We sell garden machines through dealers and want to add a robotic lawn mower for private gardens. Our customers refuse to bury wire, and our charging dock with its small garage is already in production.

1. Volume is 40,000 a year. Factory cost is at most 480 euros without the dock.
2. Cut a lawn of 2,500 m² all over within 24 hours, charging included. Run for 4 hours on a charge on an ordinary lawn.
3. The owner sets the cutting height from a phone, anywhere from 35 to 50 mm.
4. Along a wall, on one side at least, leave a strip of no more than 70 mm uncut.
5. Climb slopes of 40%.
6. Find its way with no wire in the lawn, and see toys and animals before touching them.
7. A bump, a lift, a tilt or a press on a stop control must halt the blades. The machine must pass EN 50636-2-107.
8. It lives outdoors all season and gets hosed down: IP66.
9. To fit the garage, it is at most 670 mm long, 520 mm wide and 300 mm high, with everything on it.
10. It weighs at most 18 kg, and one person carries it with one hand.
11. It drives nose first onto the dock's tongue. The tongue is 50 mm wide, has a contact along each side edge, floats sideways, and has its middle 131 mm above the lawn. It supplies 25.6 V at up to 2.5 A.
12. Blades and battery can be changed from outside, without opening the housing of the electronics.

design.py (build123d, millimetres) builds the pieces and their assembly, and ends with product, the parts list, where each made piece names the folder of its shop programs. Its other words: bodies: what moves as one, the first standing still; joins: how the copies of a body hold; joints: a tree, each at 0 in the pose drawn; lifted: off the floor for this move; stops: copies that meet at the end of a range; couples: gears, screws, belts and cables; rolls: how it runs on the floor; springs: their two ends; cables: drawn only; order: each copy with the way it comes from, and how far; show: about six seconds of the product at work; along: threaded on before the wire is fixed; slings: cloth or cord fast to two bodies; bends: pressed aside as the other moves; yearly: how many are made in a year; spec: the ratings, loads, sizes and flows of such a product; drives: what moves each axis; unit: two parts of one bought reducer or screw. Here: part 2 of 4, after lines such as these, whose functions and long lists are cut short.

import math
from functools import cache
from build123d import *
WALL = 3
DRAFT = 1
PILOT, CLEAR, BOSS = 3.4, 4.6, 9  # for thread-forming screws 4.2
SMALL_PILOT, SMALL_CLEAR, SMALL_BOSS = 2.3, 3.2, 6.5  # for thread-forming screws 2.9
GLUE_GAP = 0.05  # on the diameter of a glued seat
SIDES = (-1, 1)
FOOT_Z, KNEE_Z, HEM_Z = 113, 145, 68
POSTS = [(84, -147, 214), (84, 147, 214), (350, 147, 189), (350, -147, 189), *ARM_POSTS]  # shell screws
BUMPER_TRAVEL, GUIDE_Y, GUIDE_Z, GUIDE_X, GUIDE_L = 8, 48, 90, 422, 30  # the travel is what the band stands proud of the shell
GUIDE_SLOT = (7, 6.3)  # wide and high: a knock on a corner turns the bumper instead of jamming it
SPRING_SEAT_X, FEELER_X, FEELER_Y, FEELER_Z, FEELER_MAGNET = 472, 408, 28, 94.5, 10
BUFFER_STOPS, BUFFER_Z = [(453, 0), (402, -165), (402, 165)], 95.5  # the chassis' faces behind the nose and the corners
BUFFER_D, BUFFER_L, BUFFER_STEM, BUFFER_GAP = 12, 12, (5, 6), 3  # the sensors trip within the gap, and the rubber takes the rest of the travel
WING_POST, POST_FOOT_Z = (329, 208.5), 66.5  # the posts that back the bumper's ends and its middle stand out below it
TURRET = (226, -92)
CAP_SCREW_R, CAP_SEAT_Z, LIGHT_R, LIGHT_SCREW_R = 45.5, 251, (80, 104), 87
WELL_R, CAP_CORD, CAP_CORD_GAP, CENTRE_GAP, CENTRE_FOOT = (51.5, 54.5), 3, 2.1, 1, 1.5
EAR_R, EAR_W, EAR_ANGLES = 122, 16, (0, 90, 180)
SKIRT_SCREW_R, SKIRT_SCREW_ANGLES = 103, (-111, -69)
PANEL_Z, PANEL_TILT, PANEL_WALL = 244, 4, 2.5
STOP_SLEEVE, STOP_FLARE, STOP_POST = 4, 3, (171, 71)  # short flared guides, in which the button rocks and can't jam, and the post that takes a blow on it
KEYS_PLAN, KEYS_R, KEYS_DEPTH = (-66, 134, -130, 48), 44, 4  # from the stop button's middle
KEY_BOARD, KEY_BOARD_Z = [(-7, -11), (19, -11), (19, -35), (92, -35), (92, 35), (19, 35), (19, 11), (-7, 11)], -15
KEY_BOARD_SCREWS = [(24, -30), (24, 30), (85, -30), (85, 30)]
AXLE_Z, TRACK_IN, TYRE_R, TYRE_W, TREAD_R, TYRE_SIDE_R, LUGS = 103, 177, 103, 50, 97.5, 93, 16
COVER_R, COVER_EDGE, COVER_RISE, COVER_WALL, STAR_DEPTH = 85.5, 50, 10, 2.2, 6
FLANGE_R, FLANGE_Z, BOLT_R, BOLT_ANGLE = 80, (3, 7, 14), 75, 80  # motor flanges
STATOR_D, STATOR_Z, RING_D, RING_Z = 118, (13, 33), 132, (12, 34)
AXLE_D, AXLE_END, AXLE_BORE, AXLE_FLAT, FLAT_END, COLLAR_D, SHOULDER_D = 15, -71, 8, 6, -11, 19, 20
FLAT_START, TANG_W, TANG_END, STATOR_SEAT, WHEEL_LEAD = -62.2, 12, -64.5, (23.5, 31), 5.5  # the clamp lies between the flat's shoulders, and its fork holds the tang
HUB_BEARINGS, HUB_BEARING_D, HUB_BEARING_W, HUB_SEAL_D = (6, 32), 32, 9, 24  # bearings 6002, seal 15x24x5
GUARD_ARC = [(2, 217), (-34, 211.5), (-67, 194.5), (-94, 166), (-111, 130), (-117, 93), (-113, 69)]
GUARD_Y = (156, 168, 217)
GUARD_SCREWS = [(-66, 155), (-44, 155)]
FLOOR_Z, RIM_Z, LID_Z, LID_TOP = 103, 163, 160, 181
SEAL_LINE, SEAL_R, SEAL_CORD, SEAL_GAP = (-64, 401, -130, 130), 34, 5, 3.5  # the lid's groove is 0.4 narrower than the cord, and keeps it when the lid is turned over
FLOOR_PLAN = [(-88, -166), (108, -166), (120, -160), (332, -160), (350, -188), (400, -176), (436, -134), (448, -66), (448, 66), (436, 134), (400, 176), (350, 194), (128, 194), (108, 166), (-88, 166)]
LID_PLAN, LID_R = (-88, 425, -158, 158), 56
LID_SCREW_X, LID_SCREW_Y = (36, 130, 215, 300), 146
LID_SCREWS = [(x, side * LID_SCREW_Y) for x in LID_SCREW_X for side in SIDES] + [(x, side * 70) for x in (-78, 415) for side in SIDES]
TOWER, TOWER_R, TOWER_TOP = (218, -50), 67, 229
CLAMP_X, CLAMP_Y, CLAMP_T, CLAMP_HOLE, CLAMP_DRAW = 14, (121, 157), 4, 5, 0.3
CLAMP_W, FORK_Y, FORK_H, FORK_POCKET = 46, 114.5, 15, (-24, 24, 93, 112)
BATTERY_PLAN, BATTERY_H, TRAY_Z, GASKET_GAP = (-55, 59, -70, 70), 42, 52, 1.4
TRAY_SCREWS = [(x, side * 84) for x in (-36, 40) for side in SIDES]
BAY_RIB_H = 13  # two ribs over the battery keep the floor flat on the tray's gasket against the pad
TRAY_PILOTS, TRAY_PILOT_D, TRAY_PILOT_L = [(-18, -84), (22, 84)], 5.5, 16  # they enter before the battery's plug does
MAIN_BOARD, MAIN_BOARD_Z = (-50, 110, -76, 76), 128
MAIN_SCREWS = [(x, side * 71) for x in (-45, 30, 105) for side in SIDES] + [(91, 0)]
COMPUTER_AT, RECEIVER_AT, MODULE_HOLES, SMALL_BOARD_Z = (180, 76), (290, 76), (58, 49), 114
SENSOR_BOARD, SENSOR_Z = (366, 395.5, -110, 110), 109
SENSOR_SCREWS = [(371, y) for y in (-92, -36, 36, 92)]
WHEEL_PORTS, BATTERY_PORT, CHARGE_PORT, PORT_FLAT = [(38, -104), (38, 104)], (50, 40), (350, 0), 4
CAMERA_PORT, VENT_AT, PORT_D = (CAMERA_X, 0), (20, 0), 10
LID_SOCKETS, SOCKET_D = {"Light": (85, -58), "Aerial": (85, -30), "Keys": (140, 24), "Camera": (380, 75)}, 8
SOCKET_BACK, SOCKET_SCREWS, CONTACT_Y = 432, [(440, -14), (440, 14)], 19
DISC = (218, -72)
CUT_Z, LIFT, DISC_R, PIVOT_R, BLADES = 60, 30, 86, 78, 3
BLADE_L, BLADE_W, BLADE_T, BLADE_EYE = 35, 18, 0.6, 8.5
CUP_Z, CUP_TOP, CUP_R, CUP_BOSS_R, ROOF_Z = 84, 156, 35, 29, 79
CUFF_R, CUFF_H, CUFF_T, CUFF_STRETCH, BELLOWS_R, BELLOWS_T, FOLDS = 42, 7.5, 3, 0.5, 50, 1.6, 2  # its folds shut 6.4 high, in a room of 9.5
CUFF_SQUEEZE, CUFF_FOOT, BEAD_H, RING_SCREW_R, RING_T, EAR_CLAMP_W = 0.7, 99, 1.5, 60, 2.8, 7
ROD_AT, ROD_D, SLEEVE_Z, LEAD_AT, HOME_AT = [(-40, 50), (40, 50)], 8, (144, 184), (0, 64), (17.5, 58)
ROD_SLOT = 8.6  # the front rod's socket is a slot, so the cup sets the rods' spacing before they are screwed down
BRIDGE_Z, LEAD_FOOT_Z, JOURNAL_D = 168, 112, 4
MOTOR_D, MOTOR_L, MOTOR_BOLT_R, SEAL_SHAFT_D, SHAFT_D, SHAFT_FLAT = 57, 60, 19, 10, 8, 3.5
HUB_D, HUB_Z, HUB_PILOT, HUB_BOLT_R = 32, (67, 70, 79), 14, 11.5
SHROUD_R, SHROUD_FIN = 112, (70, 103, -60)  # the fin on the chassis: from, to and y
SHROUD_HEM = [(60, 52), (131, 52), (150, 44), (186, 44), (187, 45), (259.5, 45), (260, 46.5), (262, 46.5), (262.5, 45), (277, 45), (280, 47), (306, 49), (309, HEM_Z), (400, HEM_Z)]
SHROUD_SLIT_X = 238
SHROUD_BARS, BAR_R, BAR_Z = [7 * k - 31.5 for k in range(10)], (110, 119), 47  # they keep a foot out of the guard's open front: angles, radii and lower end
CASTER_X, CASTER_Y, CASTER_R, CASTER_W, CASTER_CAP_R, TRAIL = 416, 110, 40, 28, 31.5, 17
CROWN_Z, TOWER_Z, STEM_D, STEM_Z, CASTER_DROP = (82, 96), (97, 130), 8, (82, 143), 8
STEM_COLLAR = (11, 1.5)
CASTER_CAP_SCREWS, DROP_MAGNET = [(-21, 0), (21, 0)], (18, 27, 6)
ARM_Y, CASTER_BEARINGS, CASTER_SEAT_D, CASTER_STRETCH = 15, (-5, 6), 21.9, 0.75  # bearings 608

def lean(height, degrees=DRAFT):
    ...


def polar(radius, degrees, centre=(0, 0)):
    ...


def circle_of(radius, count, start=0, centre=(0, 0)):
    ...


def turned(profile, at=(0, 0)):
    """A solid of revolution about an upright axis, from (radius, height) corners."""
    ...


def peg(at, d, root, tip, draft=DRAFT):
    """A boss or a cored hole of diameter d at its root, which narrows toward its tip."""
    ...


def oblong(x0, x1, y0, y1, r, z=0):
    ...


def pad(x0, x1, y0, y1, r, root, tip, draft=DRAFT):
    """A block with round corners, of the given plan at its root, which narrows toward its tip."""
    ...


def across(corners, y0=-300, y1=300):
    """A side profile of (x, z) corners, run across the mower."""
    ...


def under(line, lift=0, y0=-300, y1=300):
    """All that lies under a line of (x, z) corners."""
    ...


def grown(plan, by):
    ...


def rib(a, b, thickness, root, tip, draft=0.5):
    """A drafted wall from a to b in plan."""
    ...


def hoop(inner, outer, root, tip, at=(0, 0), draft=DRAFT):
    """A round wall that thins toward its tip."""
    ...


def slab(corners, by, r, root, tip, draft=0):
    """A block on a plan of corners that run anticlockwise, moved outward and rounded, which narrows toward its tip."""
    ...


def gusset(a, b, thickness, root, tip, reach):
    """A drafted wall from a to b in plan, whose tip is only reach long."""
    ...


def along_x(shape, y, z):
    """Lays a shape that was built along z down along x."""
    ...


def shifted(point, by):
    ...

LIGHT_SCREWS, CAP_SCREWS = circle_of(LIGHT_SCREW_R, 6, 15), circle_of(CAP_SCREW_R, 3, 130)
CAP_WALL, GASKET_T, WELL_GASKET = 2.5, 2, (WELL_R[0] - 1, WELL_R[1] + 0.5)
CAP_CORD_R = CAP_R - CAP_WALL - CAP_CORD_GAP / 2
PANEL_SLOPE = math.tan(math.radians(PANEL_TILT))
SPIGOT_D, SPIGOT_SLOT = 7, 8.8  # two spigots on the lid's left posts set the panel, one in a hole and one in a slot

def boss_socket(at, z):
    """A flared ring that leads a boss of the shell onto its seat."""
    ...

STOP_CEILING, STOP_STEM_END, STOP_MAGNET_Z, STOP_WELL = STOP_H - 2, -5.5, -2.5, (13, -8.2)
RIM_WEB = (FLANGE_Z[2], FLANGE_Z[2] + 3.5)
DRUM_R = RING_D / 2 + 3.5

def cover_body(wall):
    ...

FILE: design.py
@cache
def make_wheel_cover():
    bosses = circle_of(BOLT_R, 5, BOLT_ANGLE)
    with BuildPart() as cover:
        add(cover_body(0))
        add([cover_body(COVER_WALL), hoop(COVER_R - 3.5, COVER_R + 4, 20, COVER_EDGE - 3.5, draft=0)], mode=Mode.SUBTRACT)
        add([peg(at, BOSS - 0.5, COVER_EDGE + 1.2, RIM_WEB[1], 0.5) for at in bosses])
        add([peg(at, PILOT + 0.1, RIM_WEB[1], COVER_EDGE - 0.5, 0.5) for at in bosses], mode=Mode.SUBTRACT)
    return cover.part


DRUM_END, DRUM_HUB_R, SEAT_R, SEAT_FLOOR = (39.5, 42.5), 20, HUB_BEARING_D / 2 - 0.01, HUB_BEARINGS[1] + HUB_BEARING_W  # seats N7
DRUM_PROFILE = [
    (0, SEAT_FLOOR + 4), (DRUM_HUB_R - 2, SEAT_FLOOR + 4), (DRUM_HUB_R + 1, DRUM_END[1]), (DRUM_R - 3, DRUM_END[1]), (DRUM_R - 0.2, DRUM_END[1] - 3), (DRUM_R + 0.5, FLANGE_Z[2]),
    (FLANGE_R, FLANGE_Z[2]), (FLANGE_R, FLANGE_Z[1]), (RING_D / 2 + 0.5, FLANGE_Z[1]), (RING_D / 2, FLANGE_Z[1] + 0.5), (RING_D / 2, RING_Z[1]), (RING_D / 2 - 2, RING_Z[1]),
    (RING_D / 2 - 2.3, DRUM_END[0] - 1.5), (RING_D / 2 - 4, DRUM_END[0]), (DRUM_HUB_R + 2, DRUM_END[0]), (DRUM_HUB_R + 0.5, DRUM_END[0] - 1.5), (DRUM_HUB_R, HUB_BEARINGS[1]),
    (SEAT_R + 0.5, HUB_BEARINGS[1]), (SEAT_R, HUB_BEARINGS[1] + 0.5), (SEAT_R, SEAT_FLOOR), (SEAT_R - 2.5, SEAT_FLOOR), (SEAT_R - 2.7, SEAT_FLOOR + 1.2), (0, SEAT_FLOOR + 1.2),
]


@cache
def make_motor_drum():
    with BuildPart() as casting:
        add(turned(DRUM_PROFILE))
        with Locations([(x, y, FLANGE_Z[2]) for x, y in circle_of(BOLT_R, 5, BOLT_ANGLE)]):
            Hole(4.5 / 2, 8)
        with Locations([(x, y, FLANGE_Z[2]) for x, y in circle_of(BOLT_R, 5, BOLT_ANGLE + 36)]):
            Hole(2, 8)  # M4
    return casting.part


SPIGOT_R, SPIGOT_END, O_GROOVE, O_GROOVE_R = RING_D / 2 - 0.03, 11.8, (8.3, 10.3), RING_D / 2 - 1.15  # O-ring 129.5 x 1.5
SEAT_MOUTH = HUB_BEARINGS[0] + HUB_BEARING_W
SEAL_LIP_R, SEAL_FLOOR, COVER_BACK = 10, 0.2, -1.8  # the seal goes in before the bearing, against a lip
END_COVER_PROFILE = [
    (HUB_SEAL_D / 2, SEAL_FLOOR), (SEAL_LIP_R, SEAL_FLOOR), (SEAL_LIP_R, COVER_BACK), (DRUM_HUB_R - 5, COVER_BACK), (DRUM_HUB_R, FLANGE_Z[0]), (FLANGE_R, FLANGE_Z[0]), (FLANGE_R - 0.2, FLANGE_Z[1]), (SPIGOT_R, FLANGE_Z[1]),
    (SPIGOT_R, O_GROOVE[0]), (O_GROOVE_R, O_GROOVE[0]), (O_GROOVE_R, O_GROOVE[1]), (SPIGOT_R, O_GROOVE[1]), (SPIGOT_R, SPIGOT_END - 0.5), (SPIGOT_R - 0.5, SPIGOT_END),
    (SPIGOT_R - 4, SPIGOT_END), (SPIGOT_R - 4.3, 7.8), (SPIGOT_R - 4.8, 6.8), (SPIGOT_R - 5.8, 6.3), (DRUM_HUB_R + 2, 6.3), (DRUM_HUB_R + 1, 6.8), (DRUM_HUB_R + 0.5, 7.8), (DRUM_HUB_R, SEAT_MOUTH),
    (SEAT_R + 0.5, SEAT_MOUTH), (SEAT_R, SEAT_MOUTH - 0.5), (SEAT_R, HUB_BEARINGS[0]), (HUB_SEAL_D / 2 + 0.6, HUB_BEARINGS[0]), (HUB_SEAL_D / 2, HUB_BEARINGS[0] - 0.6),
]


GATE_FLAT = 0.5


def gate_flat():
    """Where the gate is trimmed off."""
    return pad(FLANGE_R - GATE_FLAT, FLANGE_R + 5, -15, 15, 0, FLANGE_Z[0], FLANGE_Z[1] + 1, -1.5)


@cache
def make_motor_cover():
    with BuildPart() as casting:
        add(turned(END_COVER_PROFILE))
        add(gate_flat(), mode=Mode.SUBTRACT)
        with Locations([(x, y, FLANGE_Z[1]) for x, y in circle_of(BOLT_R, 10, BOLT_ANGLE)]):
            Hole(4.5 / 2, 5)
    return casting.part


AXLE_TIP, AXLE_COLLAR = HUB_BEARINGS[1] + HUB_BEARING_W, (HUB_BEARINGS[0] + HUB_BEARING_W, HUB_BEARINGS[1])
LEAD_HOLE_Z, LEAD_HOLE_D, AXLE_BORE_END, TANG_RUN_OUT = 19.3, 6.5, 22, 5
AXLE_BORE_TIP = AXLE_BORE_END + lean(AXLE_BORE / 2, 20)


@cache
def make_axle():
    r, collar, shoulder, (near, far), ramp = AXLE_D / 2, COLLAR_D / 2, SHOULDER_D / 2, AXLE_COLLAR, AXLE_D / 2 - AXLE_FLAT
    with BuildPart() as axle:
        add(turned([(AXLE_BORE / 2, AXLE_END), (r - 0.5, AXLE_END), (r, AXLE_END + 0.5), (r, near), (collar - 0.5, near), (shoulder, near + 1), (shoulder, STATOR_SEAT[0]), (collar, STATOR_SEAT[0]), (collar, far - 0.5),
                    (collar - 0.5, far), (r, far), (r, AXLE_TIP - 0.5), (r - 0.5, AXLE_TIP), (0, AXLE_TIP), (0, AXLE_BORE_TIP), (AXLE_BORE / 2, AXLE_BORE_END)]))
        with BuildSketch(Plane.YZ):  # the flat ends in a ramp, over which the seal slides
            Polygon((-r, FLAT_START), (-AXLE_FLAT, FLAT_START), (-AXLE_FLAT, FLAT_END), (-r, FLAT_END + ramp), align=None)
        extrude(amount=r, both=True, mode=Mode.SUBTRACT)
        with BuildSketch(Plane.XZ):
            with Locations([(side * (TANG_W / 2 + TANG_RUN_OUT), TANG_END - 10) for side in SIDES]):
                SlotCenterToCenter(20, 2 * TANG_RUN_OUT, rotation=90)
        extrude(amount=r, both=True, mode=Mode.SUBTRACT)
        with Locations(Plane((0, -shoulder, LEAD_HOLE_Z), z_dir=(0, -1, 0))):
            Hole(LEAD_HOLE_D / 2, shoulder)
    return axle.part


CLAMP_EDGE, FORK_GAP, FORK_ROOT = CLAMP_Y[1] + 8.5, TANG_W + 0.1, TRACK_IN + FLAT_START + 0.2


@cache
def make_axle_clamp():
    """As it lies on the left side, with its underside at z = 0."""
    t = CLAMP_T
    with BuildPart() as clamp:
        with BuildSketch(Plane.YZ):
            with BuildLine():
                sole = Line((CLAMP_EDGE, t / 2), (FORK_Y, t / 2))
                bend = JernArc(sole @ 1, sole % 1, 1.5 * t, -90)
                Line(bend @ 1, (FORK_Y - 1.5 * t, FORK_H))
            trace(line_width=t)
        extrude(amount=CLAMP_W / 2, both=True)
        fillet(clamp.edges().filter_by(Axis.Z).group_by(Axis.Y)[-1], 4)
        fillet(clamp.edges().filter_by(Axis.Y).group_by(Axis.Z)[-1], 2)
        add(pad(-FORK_GAP / 2, FORK_GAP / 2, FORK_Y - 3 * t, FORK_ROOT, 0, 0, FORK_H, 0), mode=Mode.SUBTRACT)
        chamfer(clamp.edges().filter_by(Axis.Y).group_by(Axis.Z)[-1].filter_by(lambda edge: abs(edge.center().X) < FORK_GAP), 1)
        with Locations([(side * CLAMP_X, y, t) for side in SIDES for y in CLAMP_Y]):
            Hole(CLAMP_HOLE / 2, t)
    return clamp.part


def guard_band(outer, inner, y):
    """The wheel guard's arc in the plane y, between two depths under its outside; its ends are drafted from the web."""
    short = lean(y - GUARD_Y[1], 0.7)
    line = [shifted(GUARD_ARC[0], (-short, 0)), *GUARD_ARC[1:-1], shifted(GUARD_ARC[-1], (0, short))]
    arcs = [[(x - x / math.hypot(x, z - AXLE_Z) * by, y, z - (z - AXLE_Z) / math.hypot(x, z - AXLE_Z) * by) for x, z in line] for by in (outer, inner)]
    marks = list(range(len(GUARD_ARC)))
    return Wire([Edge.make_spline(arcs[0], parameters=marks), Edge.make_line(arcs[0][-1], arcs[1][-1]), Edge.make_spline(arcs[1][::-1], parameters=marks), Edge.make_line(arcs[1][0], arcs[0][0])])


@cache
def make_left_wheel_guard():
    inner, web, outer = GUARD_Y
    with BuildPart() as guard:
        add(Solid.make_loft([guard_band(0.3, 3.7, inner), guard_band(0, 4, web), guard_band(0.5, 3.5, outer)], True))
        add(Solid.make_loft([guard_band(2, 12, web), guard_band(2, 12, web + WALL)], True))
        add(across([(-108, 80), (-60, 80), (-32, 96), (-32, 112), (-70, 184), (-92, 162), (-106, 128)], web, web + WALL))
        tab = [Wire.make_polygon([(-76 + s, y, FLOOR_Z - WALL + s), (-34 - s, y, FLOOR_Z - WALL + s), (-34 - s, y, FLOOR_Z - 0.13 - s), (-76 + s, y, FLOOR_Z - 0.13 - s)]) for y, s in ((web, -0.15), (web - 21, 0.08))]
        add(Solid.make_loft(tab, True))
        with Locations([(x, y, FLOOR_Z) for x, y in GUARD_SCREWS]):
            Hole(CLEAR / 2, 4)
    return guard.part


@cache
def make_right_wheel_guard():
    with BuildPart() as guard:
        add(make_left_wheel_guard().mirror(Plane.XZ))
    return guard.part


# ---------------------------------------------------------------- casters

CASTER_RIM_R, CASTER_WEB = CASTER_CAP_R + 0.5, (2.5, 5.5)


@cache
def make_caster_tyre():
    w, bore = CASTER_W / 2, CASTER_RIM_R - CASTER_STRETCH
    with BuildPart() as tyre:
        with BuildSketch(Plane.XZ):
            with BuildLine():
                Polyline((CASTER_R - 2.5, w - 3), (CASTER_RIM_R + 2, w), (CASTER_RIM_R, w), (bore, w - 1), (bore, 3 - w), (CASTER_RIM_R, 2.1 - w), (CASTER_RIM_R, -w), (CASTER_RIM_R + 2, -w), (CASTER_R - 2.5, 3 - w))
                ThreePointArc((CASTER_R - 2.5, 3 - w), (CASTER_R, 0), (CASTER_R - 2.5, w - 3))
            make_face()
        revolve(axis=Axis.Z)
    return tyre.part


@cache
def make_caster_wheel():
    w, r, seat, (near, far) = CASTER_W / 2, CASTER_RIM_R, CASTER_SEAT_D / 2, CASTER_BEARINGS
    with BuildPart() as wheel:
        add(turned([(9, near + 7), (seat, near + 7), (seat, near + 0.5), (11.5, near), (13.6, near), (13.8, CASTER_WEB[0]), (r - 3.2, CASTER_WEB[0]), (r - 3, 2 - w), (r - 0.15, 2 - w), (r + 0.1, 4), (r, w), (r - 3, w), (r - 3.2, CASTER_WEB[1]),
                    (13.8, CASTER_WEB[1]), (13.6, far + 7), (11.5, far + 7), (seat, far + 6.5), (seat, far), (9, far)]))
        with Locations([(x, y, CASTER_WEB[1]) for x, y in CASTER_CAP_SCREWS]):
            Hole(SMALL_CLEAR / 2, 4)
    return wheel.part


@cache
def make_caster_cap():
    w, r = CASTER_W / 2, CASTER_RIM_R - 3.3
    with BuildPart() as cap:
        add(turned([(0, -w - 0.5), (CASTER_CAP_R - 2, -w - 0.5), (CASTER_CAP_R, 1 - w), (CASTER_CAP_R, 2 - w), (r + 0.02, 2 - w), (r - 0.06, 7.5 - w), (r - 0.5, 8 - w), (r - 1.8, 8 - w), (r - 2, 1.7 - w), (0, 1.7 - w)]))
        add([peg(at, SMALL_BOSS - 0.5, 1 - w, CASTER_WEB[0], 0.6) for at in CASTER_CAP_SCREWS])
        add([peg(at, SMALL_PILOT + 0.1, CASTER_WEB[0], 1.7 - w, 0.5) for at in CASTER_CAP_SCREWS], mode=Mode.SUBTRACT)
    return cap.part


@cache
def make_right_caster_arm():
    """Its crown is a box, ribbed from the stem's boss to the leg and the skirt."""
    low, top = CROWN_Z
    plate, foot, crown = top - WALL, CASTER_R - 10, (-TRAIL - 15, 16, -16, ARM_Y + 13)
    with BuildPart() as arm:
        add(pad(*crown, 6, plate, top))
        add(pad(*crown, 6, plate, low + 0.5, 0.6).cut(pad(*grown(crown, -WALL), 3, plate, low, -0.6)))
        add(peg((0, 0), 15.4, plate + 1, low))
        add(pad(-TRAIL - 13, -TRAIL + 13, ARM_Y - 0.45, ARM_Y + 4.3, 0, plate + 1, foot, 0.5))
        for x in (-TRAIL - 11.2, -TRAIL + 11.2):
            add(Solid.make_loft([oblong(x - 2.1 + s, x + 2.1 - s, ARM_Y + 2, ARM_Y + reach, 0, z).outer_wire() for z, s, reach in ((plate + 1, 0, 12), (foot + 4, 0.55, 6))], True))
        add([rib((0, 0), to, 2.8, plate + 1, low + 0.3) for to in ((-6, ARM_Y + 1), (-TRAIL - 9, ARM_Y + 1), (crown[0] + 1, -4), (crown[1] - 1, 0), (0, crown[2] + 1))])
        add(rib((crown[0] + 1, ARM_Y + 1.9), (crown[1] - 1, ARM_Y + 1.9), 3.2, plate + 1, low + 0.7))
        add(hoop(DROP_MAGNET[1] / 2 + 0.05, DROP_MAGNET[1] / 2 + 1.7, top, top + 1.5, draft=0))
        with Locations((0, 0, top)):
            CounterBoreHole(STEM_D / 2 - 0.05, STEM_COLLAR[0] / 2 + 0.15, STEM_COLLAR[1], top - low)
        add(Solid.make_cylinder(3.1, 12, Plane((-TRAIL, ARM_Y - 3, CASTER_R), z_dir=(0, 1, 0))), mode=Mode.SUBTRACT)
    return arm.part


@cache
def make_left_caster_arm():
    with BuildPart() as arm:
        add(make_right_caster_arm().mirror(Plane.XZ))
    return arm.part


STEM_GROOVE, CLIP_D, CLIP_GROOVE = TOWER_Z[1] + 1 + CASTER_DROP, 7, 0.95  # for a clip DIN 6799 7


def stem_profile(groove):
    r, (low, top), collar, seat = STEM_D / 2 - 0.02, STEM_Z, STEM_COLLAR[0] / 2, CROWN_Z[1] - STEM_COLLAR[1]
    neck = [(r, STEM_GROOVE), (CLIP_D / 2, STEM_GROOVE), (CLIP_D / 2, STEM_GROOVE + CLIP_GROOVE), (r, STEM_GROOVE + CLIP_GROOVE)] if groove else []
    return [(0, low), (r - 0.5, low), (r, low + 0.5), (r, seat), (collar, seat), (collar, CROWN_Z[1] - 0.1), (r, CROWN_Z[1] - 0.1), *neck, (r, top - 0.5), (r - 0.5, top), (0, top)]


@cache
def make_caster_stem():
    with BuildPart() as stem:
        add(turned(stem_profile(True)))
    return stem.part


# ---------------------------------------------------------------- chassis

DECK = FLOOR_Z + WALL
CLAMP_SCREWS = [(x * CLAMP_X, side * y) for side in SIDES for x in SIDES for y in CLAMP_Y]
WHEEL_GUARD_SCREWS = [(x, side * y) for side in SIDES for x, y in GUARD_SCREWS]
RING_SCREWS = [shifted(DISC, (side * RING_SCREW_R, 0)) for side in SIDES]
SKIRT_SCREWS = [polar(SKIRT_SCREW_R, a, TURRET) for a in SKIRT_SCREW_ANGLES]
CUFF_IN, CUFF_OUT, RING_TOP = CUFF_R - CUFF_STRETCH, CUFF_R - CUFF_STRETCH + CUFF_T, CUFF_FOOT - BEAD_H
RODS = [shifted(DISC, at) for at in ROD_AT]
CASTERS = [(CASTER_X, side * CASTER_Y) for side in SIDES]
MODULE_POSTS = [(x + i * MODULE_HOLES[0] / 2, y + j * MODULE_HOLES[1] / 2) for x, y in (COMPUTER_AT, RECEIVER_AT) for i in SIDES for j in SIDES]
CLAMP_Z = AXLE_Z - AXLE_FLAT
LUG_X = (GUIDE_X, GUIDE_X + GUIDE_L - BUMPER_TRAVEL - 4)


def seal_band(half, root, tip, draft):
    """A wall or groove on the line of the main seal."""
    return pad(*grown(SEAL_LINE, half), SEAL_R + half, root, tip, draft).cut(pad(*grown(SEAL_LINE, -half), SEAL_R - half, root, tip, -draft))


def tunnel(side, wall):
    """The axle's saddle, and the pocket in which the clamp's fork stands and the motor's lead turns down."""
    r, (x0, x1, y0, y1) = AXLE_D / 2 + wall, grown(FORK_POCKET, wall)
    pocket = pad(x0, x1, *sorted((side * y0, side * y1)), 3 + wall, AXLE_Z, AXLE_Z + AXLE_D / 2 + 1 + wall)
    run = Solid.make_cylinder(r, TRACK_IN + FLAT_END - FORK_POCKET[3] + 2 + (0 if wall else 2), Plane((0, side * (FORK_POCKET[3] - 2), AXLE_Z), (1, 0, 0), (0, side, 0)))
    return (run & pad(-20, 20, -200, 200, 0, AXLE_Z, AXLE_Z + 20, 0)).fuse(pocket)


def bumper_backing():
    """The posts behind the bumper's buffers and ends, with the floor that they hang from."""
    (nose, _), *corners = BUFFER_STOPS
    x, y = WING_POST
    parts = [pad(nose - 12, nose + 1, -11, 11, 1, FLOOR_Z, DECK, 0), pad(nose - 3.2, nose + 0.1, -9, 9, 0, FLOOR_Z, POST_FOOT_Z, 0.55)]
    for side in SIDES:
        parts += [gusset((nose - 1, side * 7), (SEAL_LINE[1] - 2, side * 7), 2.6, FLOOR_Z, POST_FOOT_Z + 20, 12), gusset((nose - 1.2, side * 7), (nose - 16, side * 7), 2.7, FLOOR_Z, POST_FOOT_Z + 0.2, 7)]
        parts += [pad(x - 7, x + 16, *sorted((side * 155, side * (y + 0.3))), 3, FLOOR_Z, DECK, 0), rib((x - 4, side * (y - 1.5)), (x + 4, side * (y - 1.5)), 3, FLOOR_Z, POST_FOOT_Z, 0.55),
                  gusset((x, side * (y - 1)), (x, side * (y - 40)), 2.6, FLOOR_Z, POST_FOOT_Z + 2, 4)]
    for x, y in corners:
        parts += [pad(x - 3.2, x + 0.1, y - 7, y + 7, 0, FLOOR_Z, BUFFER_Z - 7.5, 0.55), *(gusset((x - 1, y + v), (x - 30, y + v), 2.4, FLOOR_Z, BUFFER_Z - 7, 4) for v in (-5, 5))]
    return parts


def battery_port(play=0):
    """Its flat clocks the socket."""
    x, y = BATTERY_PORT
    return peg(BATTERY_PORT, PORT_D - 2 * play, FLOOR_Z, DECK, 0).cut(pad(x + PORT_FLAT - play, x + 8, y - 8, y + 8, 0, FLOOR_Z, DECK, 0))


def guide_slot(side, end):
    w, h = (size / 2 for size in GUIDE_SLOT)
    return along_x(pad(-h, h, -w, w, h - 0.1, LUG_X[0] - 0.5, end, 0), side * GUIDE_Y, GUIDE_Z)

@cache
def make_chassis():
    blind = TRAY_SCREWS + WHEEL_GUARD_SCREWS
    foot = shifted(DISC, LEAD_AT)
    posts = [(at, MAIN_BOARD_Z) for at in MAIN_SCREWS] + [(at, SMALL_BOARD_Z) for at in MODULE_POSTS]
    nearest = lambda x, y: (min(max(x, SEAL_LINE[0]), SEAL_LINE[1]), min(max(y, SEAL_LINE[2]), SEAL_LINE[3]))
    with BuildPart() as tub:
        with BuildSketch(Plane.XY.offset(FLOOR_Z)) as floor:
            Polygon(*FLOOR_PLAN, align=None)
            fillet(floor.vertices(), 10)
        extrude(amount=WALL)
        add(seal_band(2, DECK, RIM_Z, 0.55))
        add([peg(at, 16.5, DECK, LID_Z) for at in LID_SCREWS])
        add([rib(at, nearest(*at), 2.4, DECK, LID_Z - 12) for at in LID_SCREWS])
        add([rib((x, SEAL_LINE[2]), (x, SEAL_LINE[3]), 2.2, DECK, DECK + 6) for x in (120, 330)])
        add([rib((120, y), (330, y), 2.2, DECK, DECK + 6) for y in (30, 116)])
        add([rib((x, SEAL_LINE[3]), (x, 184), 2.2, DECK, DECK + 14) for x in (170, 258)])
        add([tunnel(side, WALL) for side in SIDES])
        add([rib(*ends, 2.2, DECK, DECK + BAY_RIB_H) for ends in (TRAY_SCREWS[2:], [(0, y) for y in SEAL_LINE[2:]])])
        add([peg(at, BOSS - 0.5, DECK, FLOOR_Z + 17) for at in blind] + [peg(at, BOSS - 0.5, DECK, CLAMP_Z + 17) for at in CLAMP_SCREWS])
        add([peg(at, BOSS - 0.5, FLOOR_Z, CLAMP_Z + CLAMP_DRAW) for at in CLAMP_SCREWS])
        add([rib((x * 9, side * (CLAMP_Y[0] - 2)), (x * 9, side * (CLAMP_Y[1] + 6)), 3, FLOOR_Z, CLAMP_Z + CLAMP_DRAW, DRAFT) for x in SIDES for side in SIDES])
        add([peg(at, SMALL_BOSS, DECK, top, 0.6) for at, top in posts])
        add([peg(at, SMALL_BOSS, root, tip) for at in SENSOR_SCREWS for root, tip in ((DECK, SENSOR_Z), (FLOOR_Z, SENSOR_Z - 11.5))])
        add([hoop(CUFF_OUT - 1, CUFF_OUT + WALL, FLOOR_Z, CUFF_FOOT, DISC), peg(foot, 9, DECK, LEAD_FOOT_Z - 0.05), *(peg(at, 14, DECK, SLEEVE_Z[0] - LIFT) for at in RODS)])
        add([peg(at, BOSS - 0.5, root, tip) for at in RING_SCREWS for root, tip in ((DECK, RING_TOP + 17), (FLOOR_Z, RING_TOP))])
        add([peg(at, TRAY_PILOT_D, FLOOR_Z, FLOOR_Z - TRAY_PILOT_L + 3, 0.5).fuse(peg(at, TRAY_PILOT_D - 2 * lean(TRAY_PILOT_L - 3, 0.5), FLOOR_Z - TRAY_PILOT_L + 3, FLOOR_Z - TRAY_PILOT_L, 22)) for at in TRAY_PILOTS])
        for x, y in SKIRT_SCREWS:
            add([pad(x - 5.6, x + 5.6, y - 5.6, -150, 5, FLOOR_Z, DECK, 0), peg((x, y), BOSS, FLOOR_Z, HEM_Z, 0.55), gusset((x, SEAL_LINE[2] - 1), (x, y + 4), 2.4, DECK, DECK + 16, 8)])
        add([*bumper_backing(), rib((SHROUD_FIN[0], SHROUD_FIN[2]), SHROUD_FIN[1:], 3.2, FLOOR_Z, SHROUD_HEM[0][1], 0.55)])
        for x, y in CASTERS:
            add([peg((x, y), 16.5, DECK, TOWER_Z[1], 0.6), peg((x, y), 16.5, FLOOR_Z, TOWER_Z[0]), rib((x, y), (x - 17.5, y), 2.4, DECK, TOWER_Z[1] - 4), rib((x, y), (x + 18, y), 2.4, DECK, TOWER_Z[1] - 12)])
        add([pad(x, x + 4, side * GUIDE_Y - 9, side * GUIDE_Y + 9, 0, FLOOR_Z, GUIDE_Z - 8.5, 0.5) for x in LUG_X for side in SIDES])
        add([rib((LUG_X[0] + 2, side * GUIDE_Y + y), (LUG_X[1] + 2, side * GUIDE_Y + y), 2.2, FLOOR_Z, GUIDE_Z - 2) for y in (-7, 7) for side in SIDES])

        add([tunnel(side, 0) for side in SIDES], mode=Mode.SUBTRACT)
        add([peg(at, 11.4, FLOOR_Z, LID_Z - WALL) for at in LID_SCREWS], mode=Mode.SUBTRACT)
        add([peg(at, PILOT + 0.1, FLOOR_Z, FLOOR_Z + 14.8, 0.5) for at in blind] + [peg(at, PILOT + 0.1, CLAMP_Z, CLAMP_Z + 14.8, 0.5) for at in CLAMP_SCREWS], mode=Mode.SUBTRACT)
        add([peg(at, SMALL_PILOT + 0.1, top, DECK - 1, 0.5) for at, top in posts], mode=Mode.SUBTRACT)
        add([peg(at, SMALL_PILOT + 0.1, SENSOR_Z, SENSOR_Z - 9, 0.5) for at in SENSOR_SCREWS] + [peg(foot, JOURNAL_D + 0.4, LEAD_FOOT_Z, DECK, 0.5)], mode=Mode.SUBTRACT)
        add([peg(at, PILOT + 0.1, z, z + 14.8, 0.5) for places, z in ((RING_SCREWS, RING_TOP), (SKIRT_SCREWS, HEM_Z)) for at in places] + [peg(at, 4.4, DECK, HEM_Z + 17.5, 0.5) for at in SKIRT_SCREWS], mode=Mode.SUBTRACT)
        add([battery_port(), turned([(0, CUFF_FOOT), (CUFF_OUT + 0.1, CUFF_FOOT), (CUFF_OUT, FLOOR_Z + 1.4), (CUFF_OUT, DECK - 1), (CUFF_OUT + 1, DECK), (0, DECK)], DISC)], mode=Mode.SUBTRACT)
        add([peg(RODS[0], ROD_D, SLEEVE_Z[0] - LIFT, DECK, 0)] + [peg(at, 10, TOWER_Z[0], TOWER_Z[1], 0) for at in CASTERS], mode=Mode.SUBTRACT)
        with BuildSketch(Plane((*RODS[1], DECK))):
            SlotOverall(ROD_SLOT, ROD_D)
        extrude(amount=SLEEVE_Z[0] - LIFT - DECK, mode=Mode.SUBTRACT)
        through = [*((p[:2], 13) for p in POSTS), *((at, PORT_D) for at in (*WHEEL_PORTS, CHARGE_PORT)), *((at, CLEAR) for at in RODS + SOCKET_SCREWS), ((420, 0), 8)]
        add([peg(at, d, FLOOR_Z, DECK, 0) for at, d in through] + [peg(at, CLEAR, LID_Z - WALL, LID_Z, 0) for at in LID_SCREWS], mode=Mode.SUBTRACT)
        add([guide_slot(side, LUG_X[1] + 5) for side in SIDES], mode=Mode.SUBTRACT)
    return tub.part


def lid_body(wall):
    dome = pad(*grown(SEAL_LINE, -2.4 - wall), SEAL_R - 2.4 - wall, LID_Z - wall, LID_TOP - wall)
    return dome.fuse(peg(TOWER, 2 * (TOWER_R - wall), LID_TOP - wall - 1, TOWER_TOP - wall, 1.5))


TURRET_SCREWS = [polar(EAR_R, a, TURRET) for a in EAR_ANGLES]
STOP_POST_Z = PANEL_Z - KEYS_DEPTH - PANEL_WALL - PANEL_SLOPE * (STOP_POST[0] + 8) - 0.5


@cache
def make_lid():
    ceiling = LID_TOP - WALL
    with BuildPart() as lid:
        add([pad(*LID_PLAN, LID_R, LID_Z, LID_Z + WALL, 0), pad(*grown(SEAL_LINE, 5.2), SEAL_R + 5.2, LID_Z + 1, RIM_Z + SEAL_GAP + WALL), lid_body(0)])
        add([peg(at, BOSS - 0.5, LID_Z + 1, LID_Z + 17) for at in LID_SCREWS] + [peg((x, y), 17, LID_Z, z) for x, y, z in lid_posts()])
        add([rib((a, side * LID_SCREW_Y), (b, side * LID_SCREW_Y), 2.4, LID_Z + 1, LID_Z + 15) for a, b in (LID_SCREW_X[:2], (LID_SCREW_X[-1], POSTS[2][0])) for side in SIDES] + [peg(STOP_POST, 17, LID_TOP, STOP_POST_Z)])
        add([peg((x, y), SPIGOT_D, z, z + WALL - 0.1, 3) for x, y, z in POSTS[1:3]] + [boss_socket(POSTS[3][:2], POSTS[3][2] + WALL)])
        add([peg(shifted(at, polar(side * (EAR_W / 2 + 2.2), a + 90)), 4, LID_TOP, LID_TOP + 6, 8) for at, a in zip(TURRET_SCREWS, EAR_ANGLES) for side in SIDES])
        add([lid_body(WALL), seal_band(2.3, LID_Z, RIM_Z + SEAL_GAP, DRAFT), peg(STOP_POST, 11.8, ceiling, STOP_POST_Z - WALL)], mode=Mode.SUBTRACT)
        add([peg(at, BOSS - 0.5, ceiling + 1, LID_TOP - 17) for at in TURRET_SCREWS])
        add([rib((x, SEAL_LINE[2] + 4), (x, SEAL_LINE[3] - 4), 2, ceiling + 1, ceiling - 6) for x in (-10, 60, 125, 310)] + [rib((SEAL_LINE[0] + 4, 50), (SEAL_LINE[1] - 4, 50), 2, ceiling + 1, ceiling - 6)])
        add([peg(at, PILOT + 0.1, LID_Z, LID_Z + 14.8, 0.5) for at in LID_SCREWS] + [peg(at, PILOT + 0.1, LID_TOP, LID_TOP - 14.8, 0.5) for at in TURRET_SCREWS], mode=Mode.SUBTRACT)
        add([peg((x, y), 11.8, LID_Z, z - WALL) for x, y, z in lid_posts()] + [peg((x, y), CLEAR, z - WALL, z + WALL, 0) for x, y, z in lid_posts()], mode=Mode.SUBTRACT)
        add([peg(VENT_AT, PORT_D, ceiling, LID_TOP, 0), *(peg(at, SOCKET_D + 0.3, ceiling, LID_TOP, 0) for at in LID_SOCKETS.values())], mode=Mode.SUBTRACT)
    return lid.part


def lid_posts():
    """The top panel's tabs lie on three of the posts; the others are taller by a tab."""
    return [*POSTS[:3], *((x, y, z + WALL) for x, y, z in POSTS[3:])]


TRAY_TOP, GASKET_SEAT = FLOOR_Z - GASKET_GAP, 3.3


def tray_body(wall):
    return pad(*grown(BATTERY_PLAN, 4.8 - wall), 8 - wall, TRAY_TOP + wall, TRAY_Z + wall)


@cache
def make_battery_tray():
    with BuildPart() as tray:
        add([tray_body(0), pad(*grown(BATTERY_PLAN, 9)[:2], *grown(BATTERY_PLAN, 21)[2:], 8, TRAY_TOP - WALL, TRAY_TOP, 0)])
        add([pad(*grown(BATTERY_PLAN, GASKET_SEAT), GASKET_SEAT + 3.2, TRAY_TOP, FLOOR_Z, 0), *(peg(at, 8, TRAY_TOP, FLOOR_Z) for at in TRAY_SCREWS)])
        add(tray_body(WALL), mode=Mode.SUBTRACT)
        add([rib((x + way * 0.02, y), (x + way * 2.5, y), 2, TRAY_Z + 2.5, TRAY_Z + 20) for x, way in zip(BATTERY_PLAN[:2], SIDES) for y in (-40, 40)])
        add([rib((x, y + way * 0.02), (x, y + way * 2.5), 2, TRAY_Z + 2.5, TRAY_Z + 20) for y, way in zip(BATTERY_PLAN[2:], SIDES) for x in (-30, 34)])
        with Locations([(x, y, FLOOR_Z) for x, y in TRAY_SCREWS]):
            Hole(CLEAR / 2, 6)
        with Locations([(x, y, FLOOR_Z) for x, y in TRAY_PILOTS]):
            Hole(TRAY_PILOT_D / 2 + 0.3, 6)
    return tray.part


@cache
def make_tray_gasket():
    with BuildPart() as gasket:
        add(pad(*grown(BATTERY_PLAN, GASKET_SEAT + 5), GASKET_SEAT + 8.2, 0, GASKET_T, 0))
        add(pad(*grown(BATTERY_PLAN, GASKET_SEAT), GASKET_SEAT + 3.2, 0, GASKET_T, 0), mode=Mode.SUBTRACT)
    return gasket.part


PAD_PLAN, PAD_T = (-20, 20, -60, 60), 9  # a strip under the floor's middle rib


@cache
def make_battery_pad():
    with BuildPart() as foam:
        add(pad(*PAD_PLAN, 5, 0, PAD_T, 0))
    return foam.part


# ---------------------------------------------------------------- cutting unit, built about the disc's axis


def cup_body(wall):
    return peg((0, 0), 2 * (CUP_R - wall), CUP_Z + wall, CUP_TOP + wall, -DRAFT)


NUT_SCREWS = [shifted(LEAD_AT, (side * 8, 0)) for side in SIDES]
GUARD_BOSSES, SLEEVE_ENDS, BUSH_D = circle_of(CUP_BOSS_R, 3, 30), (SLEEVE_Z[0] + 1, SLEEVE_Z[1] - 1), 10


@cache
def make_motor_cup():
    plate = CUP_TOP - WALL
    with BuildPart() as cup:
        with BuildSketch(Plane.XY.offset(plate)):
            Circle(CUFF_R + 5)
            with BuildSketch(mode=Mode.PRIVATE) as arm:
                Polygon((-40, 12), (40, 12), (52, 44), (48, 62), (12, 79), (-12, 79), (-48, 62), (-52, 44), align=None)
                fillet(arm.vertices(), 8)
            add(arm.sketch)
        extrude(amount=WALL)
        collar = [(CUFF_R - 3, plate), (CUFF_R, plate), (CUFF_R - 0.06, plate - CUFF_H + 1), (CUFF_R - 0.8, plate - CUFF_H), (CUFF_R - 2.9, plate - CUFF_H)]
        add([cup_body(0), turned(collar), peg((0, 0), 27, CUP_Z, CUP_Z - 4), *(peg(at, 10.4, CUP_Z, ROOF_Z) for at in GUARD_BOSSES)])
        add([peg(at, 15.6, root, tip, 0.6) for at in ROD_AT for root, tip in zip((plate, CUP_TOP), SLEEVE_ENDS)])
        add([peg(at, SMALL_BOSS - 1, plate, plate - 5) for at in NUT_SCREWS])
        add([rib(polar(CUP_R + 0.2, math.degrees(math.atan2(y, x))), (x, y), 2.4, CUP_TOP, CUP_TOP + 7) for x, y in ROD_AT] + [rib(*ROD_AT, 2.4, CUP_TOP, CUP_TOP + 7)])
        seats = [(0, CUP_Z - 4), (11.6, CUP_Z - 4), (11, CUP_Z - 3.4), (11, CUP_Z + 1), (8.5, CUP_Z + 1), (8.5, CUP_Z + 2), (11, CUP_Z + 2), (11, CUP_Z + WALL), (0, CUP_Z + WALL)]
        add([cup_body(WALL), turned(seats), *(peg(at, 5, ROOF_Z, ROOF_Z + 6.3, 0) for at in GUARD_BOSSES)], mode=Mode.SUBTRACT)
        add([peg(at, BUSH_D, *SLEEVE_ENDS, 0) for at in ROD_AT] + [peg(LEAD_AT, 10.4, plate - 6, CUP_TOP, 0)], mode=Mode.SUBTRACT)
        add([peg(at, SMALL_PILOT + 0.1, CUP_TOP, plate - 5, 0.5) for at in NUT_SCREWS] + [peg(HOME_AT, 6 + GLUE_GAP, CUP_TOP, CUP_TOP - 1.5, 0)], mode=Mode.SUBTRACT)
        with Locations([(x, y, CUP_Z + WALL) for x, y in circle_of(MOTOR_BOLT_R, 3, 90)]):
            Hole(CLEAR / 2, 4)
    return cup.part


def bellows_line(out):
    """A face in the bellows' wall, out from its inside, from the cuff in the floor up to the cuff on the cup."""
    low, high = DECK + 1.5, CUP_TOP - WALL
    rise = (high - low - CUFF_H) / (2 * FOLDS)
    shift = out * math.hypot(rise, BELLOWS_R - CUFF_IN) / rise
    folds = [((CUFF_IN, BELLOWS_R)[k % 2] + shift, low + k * rise) for k in range(2 * FOLDS + 1)]
    return [(CUFF_IN + shift, RING_TOP), *folds, (CUFF_IN + shift, high)]


@cache
def make_bellows():
    """Its lower cuff lies in the floor's bore, between a bead and a shoulder."""
    inside, out = bellows_line(0), CUFF_OUT
    high = inside[-1][1]
    with BuildPart() as bellows:
        add(turned(inside + bellows_line(BELLOWS_T)[::-1]))
        add(hoop(CUFF_IN, out, high - CUFF_H, high, draft=0))
        add(turned([(CUFF_IN, RING_TOP), (out, RING_TOP), (out + 0.8, CUFF_FOOT), (out + 0.2, CUFF_FOOT), (out + 0.2, DECK), (out + 2.5, DECK), (out + 2.5, DECK + 1.5), (CUFF_IN, DECK + 1.5)]))
    return bellows.part


@cache
def make_bellows_ring():
    """From below, it squeezes the cuff against the floor's bore; its lip keeps clippings out of the folds."""
    r, low = CUFF_IN + CUFF_SQUEEZE, RING_TOP - RING_T
    with BuildPart() as ring:
        with BuildSketch(Plane.XY.offset(low)):
            Circle(CUFF_OUT + WALL)
            SlotCenterToCenter(2 * RING_SCREW_R, 14)
            Circle(CUP_R + 2.5, mode=Mode.SUBTRACT)
            with GridLocations(2 * RING_SCREW_R, 0, 2, 1):
                Circle(CLEAR / 2, mode=Mode.SUBTRACT)
        extrude(amount=RING_TOP - low)
        add(turned([(r - 2.7, RING_TOP), (r + 0.03, RING_TOP), (r - 0.03, DECK - 2), (r - 1.3, DECK), (r - 2.6, DECK)]))
    return ring.part


ROD_L, ROD_TAP = SLEEVE_Z[1] - DECK, 10


@cache
def make_guide_rod():
    r = ROD_D / 2 - 0.01
    hole = lambda end, way: [(2, end), (2, end + way * ROD_TAP), (1.65, end + way * ROD_TAP), (1.65, end + way * (ROD_TAP + 3)), (0, end + way * (ROD_TAP + 4))]
    with BuildPart() as rod:
        add(turned([*hole(0, 1)[::-1], (r - 0.4, 0), (r, 0.4), (r, ROD_L - 0.4), (r - 0.4, ROD_L), *hole(ROD_L, -1)]))
    return rod.part


BRIDGE_T, BRIDGE_SOLE, BRIDGE_END, BRIDGE_Y, BRIDGE_NOSE = 2.5, 24.5, 48.5, (40, 63), (17, 80)
BRIDGE_STEP = SLEEVE_Z[1] - BRIDGE_Z
GEARMOTOR_SCREWS = [shifted(LEAD_AT, (0, side * 8.5)) for side in SIDES]
BRIDGE_HOLES = [*((at, 4.5) for at in ROD_AT), (LEAD_AT, 8.6), *((at, 3.2) for at in GEARMOTOR_SCREWS)]


def bridge_plan(end):
    (near, far), (half, nose) = BRIDGE_Y, BRIDGE_NOSE
    return [(-end, near), (end, near), (end, far), (half, far), (half - 5, nose), (5 - half, nose), (-half, far), (-end, far)]


@cache
def make_lift_bridge():
    """A hat section: its brims lie on the rods, and the lift motor stands between them."""
    t = BRIDGE_T
    with BuildPart() as bridge:
        with BuildSketch(Plane.XZ):
            with BuildLine():
                wall, brim = BRIDGE_SOLE + 1.5 * t, BRIDGE_STEP + t / 2
                FilletPolyline((-BRIDGE_END, brim), (-wall, brim), (-wall, t / 2), (wall, t / 2), (wall, brim), (BRIDGE_END, brim), radius=1.5 * t)
            trace(line_width=t)
        extrude(amount=-BRIDGE_NOSE[1])
        add(slab(bridge_plan(BRIDGE_END), 0, 4, 0, BRIDGE_STEP + t), mode=Mode.INTERSECT)
        for at, d in BRIDGE_HOLES:
            with Locations(at):
                Hole(d / 2)
    return bridge.part


@cache
def make_disc_hub():
    """Its bore has the shaft's flat, and an end screw holds it against the shaft's shoulder."""
    low, face, top = HUB_Z
    r, pilot = HUB_D / 2, HUB_PILOT / 2
    with BuildPart() as hub:
        add(turned([(0, low), (pilot - 0.5, low), (pilot, low + 0.5), (pilot, face), (r, face), (r, top - 0.5), (r - 0.5, top), (0, top)]))
        add(peg((0, 0), SHAFT_D, low, top, 0).cut(pad(SHAFT_FLAT, 5, -4, 4, 0, low, top, 0)), mode=Mode.SUBTRACT)
        add(turned([(0, top - SHAFT_D / 2 - 0.3), (SHAFT_D / 2 + 0.3, top), (0, top)]), mode=Mode.SUBTRACT)
        with Locations([(x, y, top) for x, y in circle_of(HUB_BOLT_R, 4, 45)]):
            Hole(2, top - face)  # M4
    return hub.part


PIVOT_Z = CUT_Z + 1.2
PIVOTS = circle_of(PIVOT_R, BLADES, 60)


@cache
def make_blade_disc():
    hub, rim = HUB_Z[0], PIVOT_Z + 1.3
    with BuildPart() as disc:
        add(turned([(HUB_PILOT / 2 + 0.1, hub), (26, hub), (50, rim), (DISC_R, rim), (DISC_R - 0.1, rim + 6), (DISC_R - 2.3, rim + 6), (DISC_R - 2.5, rim + WALL), (50.4, rim + WALL), (26.4, hub + WALL), (HUB_PILOT / 2 + 0.1, hub + WALL)]))
        add([peg(at, 11, rim + 1, PIVOT_Z) for at in PIVOTS] + [peg(at, 9.6, rim + 1, PIVOT_Z + 10.5) for at in PIVOTS])
        add([rib(polar(30, a), polar(DISC_R - 1.5, a), 2, rim + 5.5, rim + 5.5 - 3.2, -DRAFT) & hoop(44, DISC_R, rim, rim + 9, draft=0) for a in range(0, 360, 120)])
        add([turned([(0, PIVOT_Z), (2.5, PIVOT_Z), (2.5, PIVOT_Z + 6), (2.2, PIVOT_Z + 6), (2.15, PIVOT_Z + 8.7), (0, PIVOT_Z + 8.7)], at) for at in PIVOTS], mode=Mode.SUBTRACT)
        with Locations([(x, y, hub + WALL) for x, y in circle_of(HUB_BOLT_R, 4, 45)]):
            Hole(CLEAR / 2, 4)
    return disc.part


BLADE_HOLE, BLADE_BEVEL = 5.3, 20


@cache
def make_blade():
    w, run = BLADE_W / 2, (BLADE_T - 0.05) / math.tan(math.radians(BLADE_BEVEL))
    with BuildPart() as blade:
        with BuildSketch(Plane.YZ.offset(-BLADE_EYE)):
            Polygon((-w, 0), (w, 0), (w, 0.05), (w - run, BLADE_T), (run - w, BLADE_T), (-w, 0.05), align=None)
        extrude(amount=BLADE_L)
        Hole(BLADE_HOLE / 2)
    return blade.part


THREAD_START = 2.6  # above a relief DIN 76
BLADE_SCREW = [(0, -3), (4, -3), (4.5, -2.5), (4.5, 0), (2.5, 0), (2.5, PIVOT_Z - CUT_Z), (1.45, PIVOT_Z - CUT_Z), (1.45, THREAD_START), (2, THREAD_START), (2, 7.6), (1.6, 8), (0, 8)]
BLADE_SOCKET = (3, 2)


@cache
def make_blade_screw():
    with BuildPart() as screw:
        add(turned(BLADE_SCREW))
        with BuildSketch(Plane.XY.offset(BLADE_SCREW[0][1])):
            RegularPolygon(BLADE_SOCKET[0] / 2, 6, major_radius=False)
        extrude(amount=BLADE_SOCKET[1], mode=Mode.SUBTRACT)
    return screw.part


def shroud_body(wall):
    return peg((0, 0), 2 * (SHROUD_R + 0.6 - wall), HEM_Z - wall, ROOF_Z - wall)


@cache
def make_blade_guard():
    """It hangs on the motor cup and follows the cutting height, so that its hem stays 16 below the blades."""
    hem, slit, collar = [(x - DISC[0], z) for x, z in SHROUD_HEM], SHROUD_SLIT_X - DISC[0], ROOF_Z + 13
    with BuildPart() as guard:
        add(shroud_body(0))
        add(shroud_body(WALL), mode=Mode.SUBTRACT)
        add([hoop(SHROUD_R - 2.35, SHROUD_R + 0.6, HEM_Z, 40), hoop(CUP_R + 0.2, CUP_R + 0.2 + WALL, ROOF_Z, collar)])
        add([gusset(polar(CUP_R + 2, a), polar(SHROUD_R - 1, a), 2.4, ROOF_Z, collar - 1, 14) for a in range(30, 360, 60)])
        add([under(hem), across([(slit - 2.2, 30), (slit + 2.2, 30), (slit + 1.6, 55), (slit - 1.6, 55)])], mode=Mode.SUBTRACT)
        add([rib(polar(BAR_R[0], a), polar(BAR_R[1], a), 3, HEM_Z, end) for a in SHROUD_BARS for end in (BAR_Z, ROOF_Z - 1)])
        with Locations((0, 0, ROOF_Z)):
            Hole(HUB_D / 2 + 1.5, WALL)
            with Locations(GUARD_BOSSES):
                Hole(CLEAR / 2, WALL)
    return guard.part


# ---------------------------------------------------------------- boards, bare

BOARD_T, BOARD_HOLE = 1.6, 3.2


def bare_board(plan, holes):
    with BuildPart() as board:
        add(pad(*plan, 3, 0, BOARD_T, 0))
        with Locations([(x, y, BOARD_T) for x, y in holes]):
            Hole(BOARD_HOLE / 2)
    return board.part


def make_main_board():
    return bare_board(MAIN_BOARD, MAIN_SCREWS)


def make_sensor_board():
    return bare_board(SENSOR_BOARD, SENSOR_SCREWS)


def make_key_board():
    with BuildPart() as board:
        add(slab(KEY_BOARD, 0, 3, 0, BOARD_T))
        with Locations([(x, y, BOARD_T) for x, y in KEY_BOARD_SCREWS]):
            Hole(BOARD_HOLE / 2)
    return board.part


def make_light_board():
    with BuildPart() as board:
        add(hoop(*LIGHT_R, 0, BOARD_T, draft=0))
        with Locations([(x, y, BOARD_T) for x, y in LIGHT_SCREWS]):
            Hole(BOARD_HOLE / 2)
    return board.part


# ---------------------------------------------------------------- springs and bought parts, modelled simply

BUMPER_SPRING = {"wire": 1.1, "outer": 15.5, "active_coils": 6, "free_length": 41, "fitted_length": SPRING_SEAT_X - LUG_X[1] - 4}
STOP_SPRING = {"wire": 0.7, "outer": 12.2, "active_coils": 4, "free_length": 19, "fitted_length": STOP_CEILING}


def make_ring(inner, outer, height, start=0):
    with BuildPart() as ring:
        add(hoop(inner / 2, outer / 2, start, start + height, draft=0))
    return ring.part


def make_bumper_spring():
    return make_ring(BUMPER_SPRING["outer"] - 2 * BUMPER_SPRING["wire"], BUMPER_SPRING["outer"], BUMPER_SPRING["fitted_length"])


def make_stop_spring():
    return make_ring(STOP_SPRING["outer"] - 2 * STOP_SPRING["wire"], STOP_SPRING["outer"], STOP_SPRING["fitted_length"])


def make_round(*profile):
    with BuildPart() as part:
        add(turned(profile))
    return part.part


def make_tapping_screw(d, length):
    return make_round((0, -length), (0.1 * d, -length), (d / 2, 0.8 * d - length), (d / 2, 0), (0.95 * d, 0), (0.95 * d, 0.48 * d), (0.62 * d, 0.83 * d), (0, 0.83 * d))


def make_button_screw(d, length):
    return make_round((0, -length), (d / 2, -length), (d / 2, 0), (0.95 * d, 0), (0.86 * d, 0.22 * d), (0.39 * d, 0.55 * d), (0, 0.55 * d))


def make_shoulder_screw(d, length, thread, tail):
    with BuildPart() as screw:
        add(turned([(0, -length - tail), (thread / 2, -length - tail), (thread / 2, -length), (d / 2, -length), (d / 2, 0), (0.8 * d, 0), (0.8 * d, 0.7 * d), (0, 0.7 * d)]))
        with BuildSketch(Plane.XY.offset(0.7 * d)):
            RegularPolygon(d / 4, 6, major_radius=False)
        extrude(amount=-0.4 * d, mode=Mode.SUBTRACT)
    return screw.part


def port_barb():
    """What passes a port in a wall from above, and catches under it."""
    r = PORT_D / 2
    return [(r - 0.4, -7), (r + 0.35, -WALL - 0.6), (r + 0.35, -WALL - 0.1), (r - 0.05, -WALL - 0.1), (r - 0.05, 0), (8, 0)]


def make_vent():
    return make_round((3.8, -7), *port_barb(), (8, 5), (0, 6), (0, 2), (3.8, 2))


def make_battery_socket():
    """From below: its flange takes the push of the battery's plug, and its barb keeps it when the plug is drawn."""
    reach, r = TRAY_Z + WALL + BATTERY_H - DECK, PORT_D / 2
    with BuildPart() as socket:
        add(turned([(2.6, reach), (4.2, reach), (4.2, -WALL - 2), (8, -WALL - 2), (8, -WALL), (r - 0.05, -WALL), (r - 0.05, 0.1), (r + 0.6, 0.1), (r + 0.6, 0.6), (r - 0.4, 4), (2.6, 4)]))
        add(pad(PORT_FLAT - 0.05, 8, -8, 8, 0, -WALL, 4, 0), mode=Mode.SUBTRACT)
    return socket.part


SOCKET_FLANGE, SOCKET_NOSE, PLUG_Z, PLUG_REACH = 3, 10, 17, 22


def make_lid_socket():
    r = SOCKET_D / 2
    return make_round((0, -9), (r, -9), (r, 0), (6.5, 0), (6.5, SOCKET_FLANGE), (r, SOCKET_FLANGE), (r, SOCKET_NOSE), (0, SOCKET_NOSE))


def make_angled_plug():
    with BuildPart() as plug:
        add(turned([(SOCKET_D / 2, SOCKET_FLANGE), (5.5, SOCKET_FLANGE), (5.5, 11), (4.5, 11), (4.5, PLUG_Z + 4), (0, PLUG_Z + 4), (0, SOCKET_NOSE), (SOCKET_D / 2, SOCKET_NOSE)]))
        add(along_x(peg((0, 0), 7.6, 0, PLUG_REACH, 2), 0, PLUG_Z))
    return plug.part


def make_thin_nut():
    with BuildPart() as nut:
        with BuildSketch():
            RegularPolygon(6.5, 6, major_radius=False)
        extrude(amount=4)
        add(turned([(0, 0), (6.5, 0), (7.6, 0.85), (7.6, 3.15), (6.5, 4), (0, 4)]), mode=Mode.INTERSECT)
        Hole(SOCKET_D / 2)
    return nut.part


def make_buffer():
    d, length = BUFFER_STEM
    return make_round((0, -BUFFER_L), (BUFFER_D / 2 - 2, -BUFFER_L), (BUFFER_D / 2, 2 - BUFFER_L), (BUFFER_D / 2, 0), (d / 2 + 0.2, 0), (d / 2 + 0.2, length - 1), (d / 2 - 0.5, length), (0, length))


def make_ear_clamp():
    r = CUFF_R + CUFF_T - CUFF_SQUEEZE
    with BuildPart() as clamp:
        add([hoop(r, r + 0.6, 0, EAR_CLAMP_W, draft=0), pad(r + 0.3, r + 3.5, -3, 3, 0, 0, EAR_CLAMP_W, 0)])
        add(pad(r + 0.6, r + 2.9, -2.4, 2.4, 0, 0, EAR_CLAMP_W, 0), mode=Mode.SUBTRACT)
    return clamp.part


def make_grommet(*leads):
    """It is 0.8 larger than its port, and its bores are 0.2 smaller than their leads."""
    r = PORT_D / 2 + 0.4
    with BuildPart() as grommet:
        add(turned([(0, -5.5), (r - 0.8, -5.5), (r + 0.5, -WALL - 0.6), (r + 0.5, -WALL - 0.1), (r, -WALL - 0.1), (r, 0), (7, 0), (7, 1.5), (4.5, 2.5), (0, 2.5)]))
        add([peg(at, d - 0.2, -6, 3, 0) for at, d in leads], mode=Mode.SUBTRACT)
    return grommet.part


def make_lock_nut():
    with BuildPart() as nut:
        with BuildSketch():
            RegularPolygon(5, 6, major_radius=False)
        extrude(amount=5.2)
        add(turned([(0, 0), (5, 0), (5.8, 0.62), (5.8, 4.58), (5, 5.2), (0, 5.2)]), mode=Mode.INTERSECT)
        add(turned([(0, 5.2), (4.7, 5.2), (4.7, 6.3), (4, 7), (0, 7)]))
        Hole(3)
    return nut.part


def make_e_clip():
    with BuildPart() as clip:
        add(hoop(CLIP_D / 2, CLIP_D, 0, 0.9, draft=0))
        add(pad(0, 8, -3.05, 3.05, 0, 0, 0.9, 0), mode=Mode.SUBTRACT)
    return clip.part


def make_o_ring():
    with BuildPart() as ring:
        Torus(O_GROOVE_R + 0.65, 0.75)
    return ring.part


def make_main_seal():
    with BuildPart() as cord:
        path = oblong(*SEAL_LINE, SEAL_R).outer_wire()
        add(Solid.sweep(Face(Wire.make_circle(SEAL_CORD / 2, Plane(path @ 0, z_dir=path % 0))), path))
    return cord.part


def make_cap_seal():
    with BuildPart() as cord:
        Torus(CAP_CORD_R, CAP_CORD / 2)
    return cord.part


def make_stator():
    (low, high), r = STATOR_Z, STATOR_D / 2
    with BuildPart() as stator:
        add(turned([(COLLAR_D / 2 - 0.02, STATOR_SEAT[0]), (15, STATOR_SEAT[0]), (15, 24), (37, 24), (37, low), (r, low), (r, high), (37, high), (37, 28), (15, 28), (15, STATOR_SEAT[1]), (COLLAR_D / 2 - 0.02, STATOR_SEAT[1])]))
        with BuildSketch(Plane.XY.offset(low - 4)):
            with PolarLocations(48, 27):
                RectangleRounded(15, 8.4, 3)
        extrude(amount=high - low + 8)
    return stator.part


def make_blade_motor():
    with BuildPart() as motor:
        add(turned([(5.2, -1), (10.9, -1), (10.9, 0), (MOTOR_D / 2, 0), (MOTOR_D / 2, MOTOR_L - 2), (MOTOR_D / 2 - 2, MOTOR_L), (0, MOTOR_L), (0, 52), (15.4, 52), (15.4, 12), (5.2, 12)]))
        add([peg(at, 4, 0, 9, 0) for at in circle_of(MOTOR_BOLT_R, 3, 90)], mode=Mode.SUBTRACT)
    return motor.part


SHAFT_END, SHAFT_TAP = HUB_Z[0] + 0.5 - CUP_Z - WALL, 10


def make_blade_rotor():
    end, shoulder, r, seal = SHAFT_END, HUB_Z[2] - CUP_Z - WALL, SHAFT_D / 2 - 0.01, SEAL_SHAFT_D / 2
    with BuildPart() as rotor:
        add(turned([(0, end + SHAFT_TAP), (2, end + SHAFT_TAP), (2, end), (r - 0.4, end), (r, end + 0.4), (r, shoulder), (seal - 0.2, shoulder), (seal, shoulder + 0.6), (seal, 12.2), (15, 12.2), (15, 51.8), (0, 51.8)]))
        add(pad(SHAFT_FLAT - 0.02, 5, -4, 4, 0, end, shoulder, 0), mode=Mode.SUBTRACT)
    return rotor.part
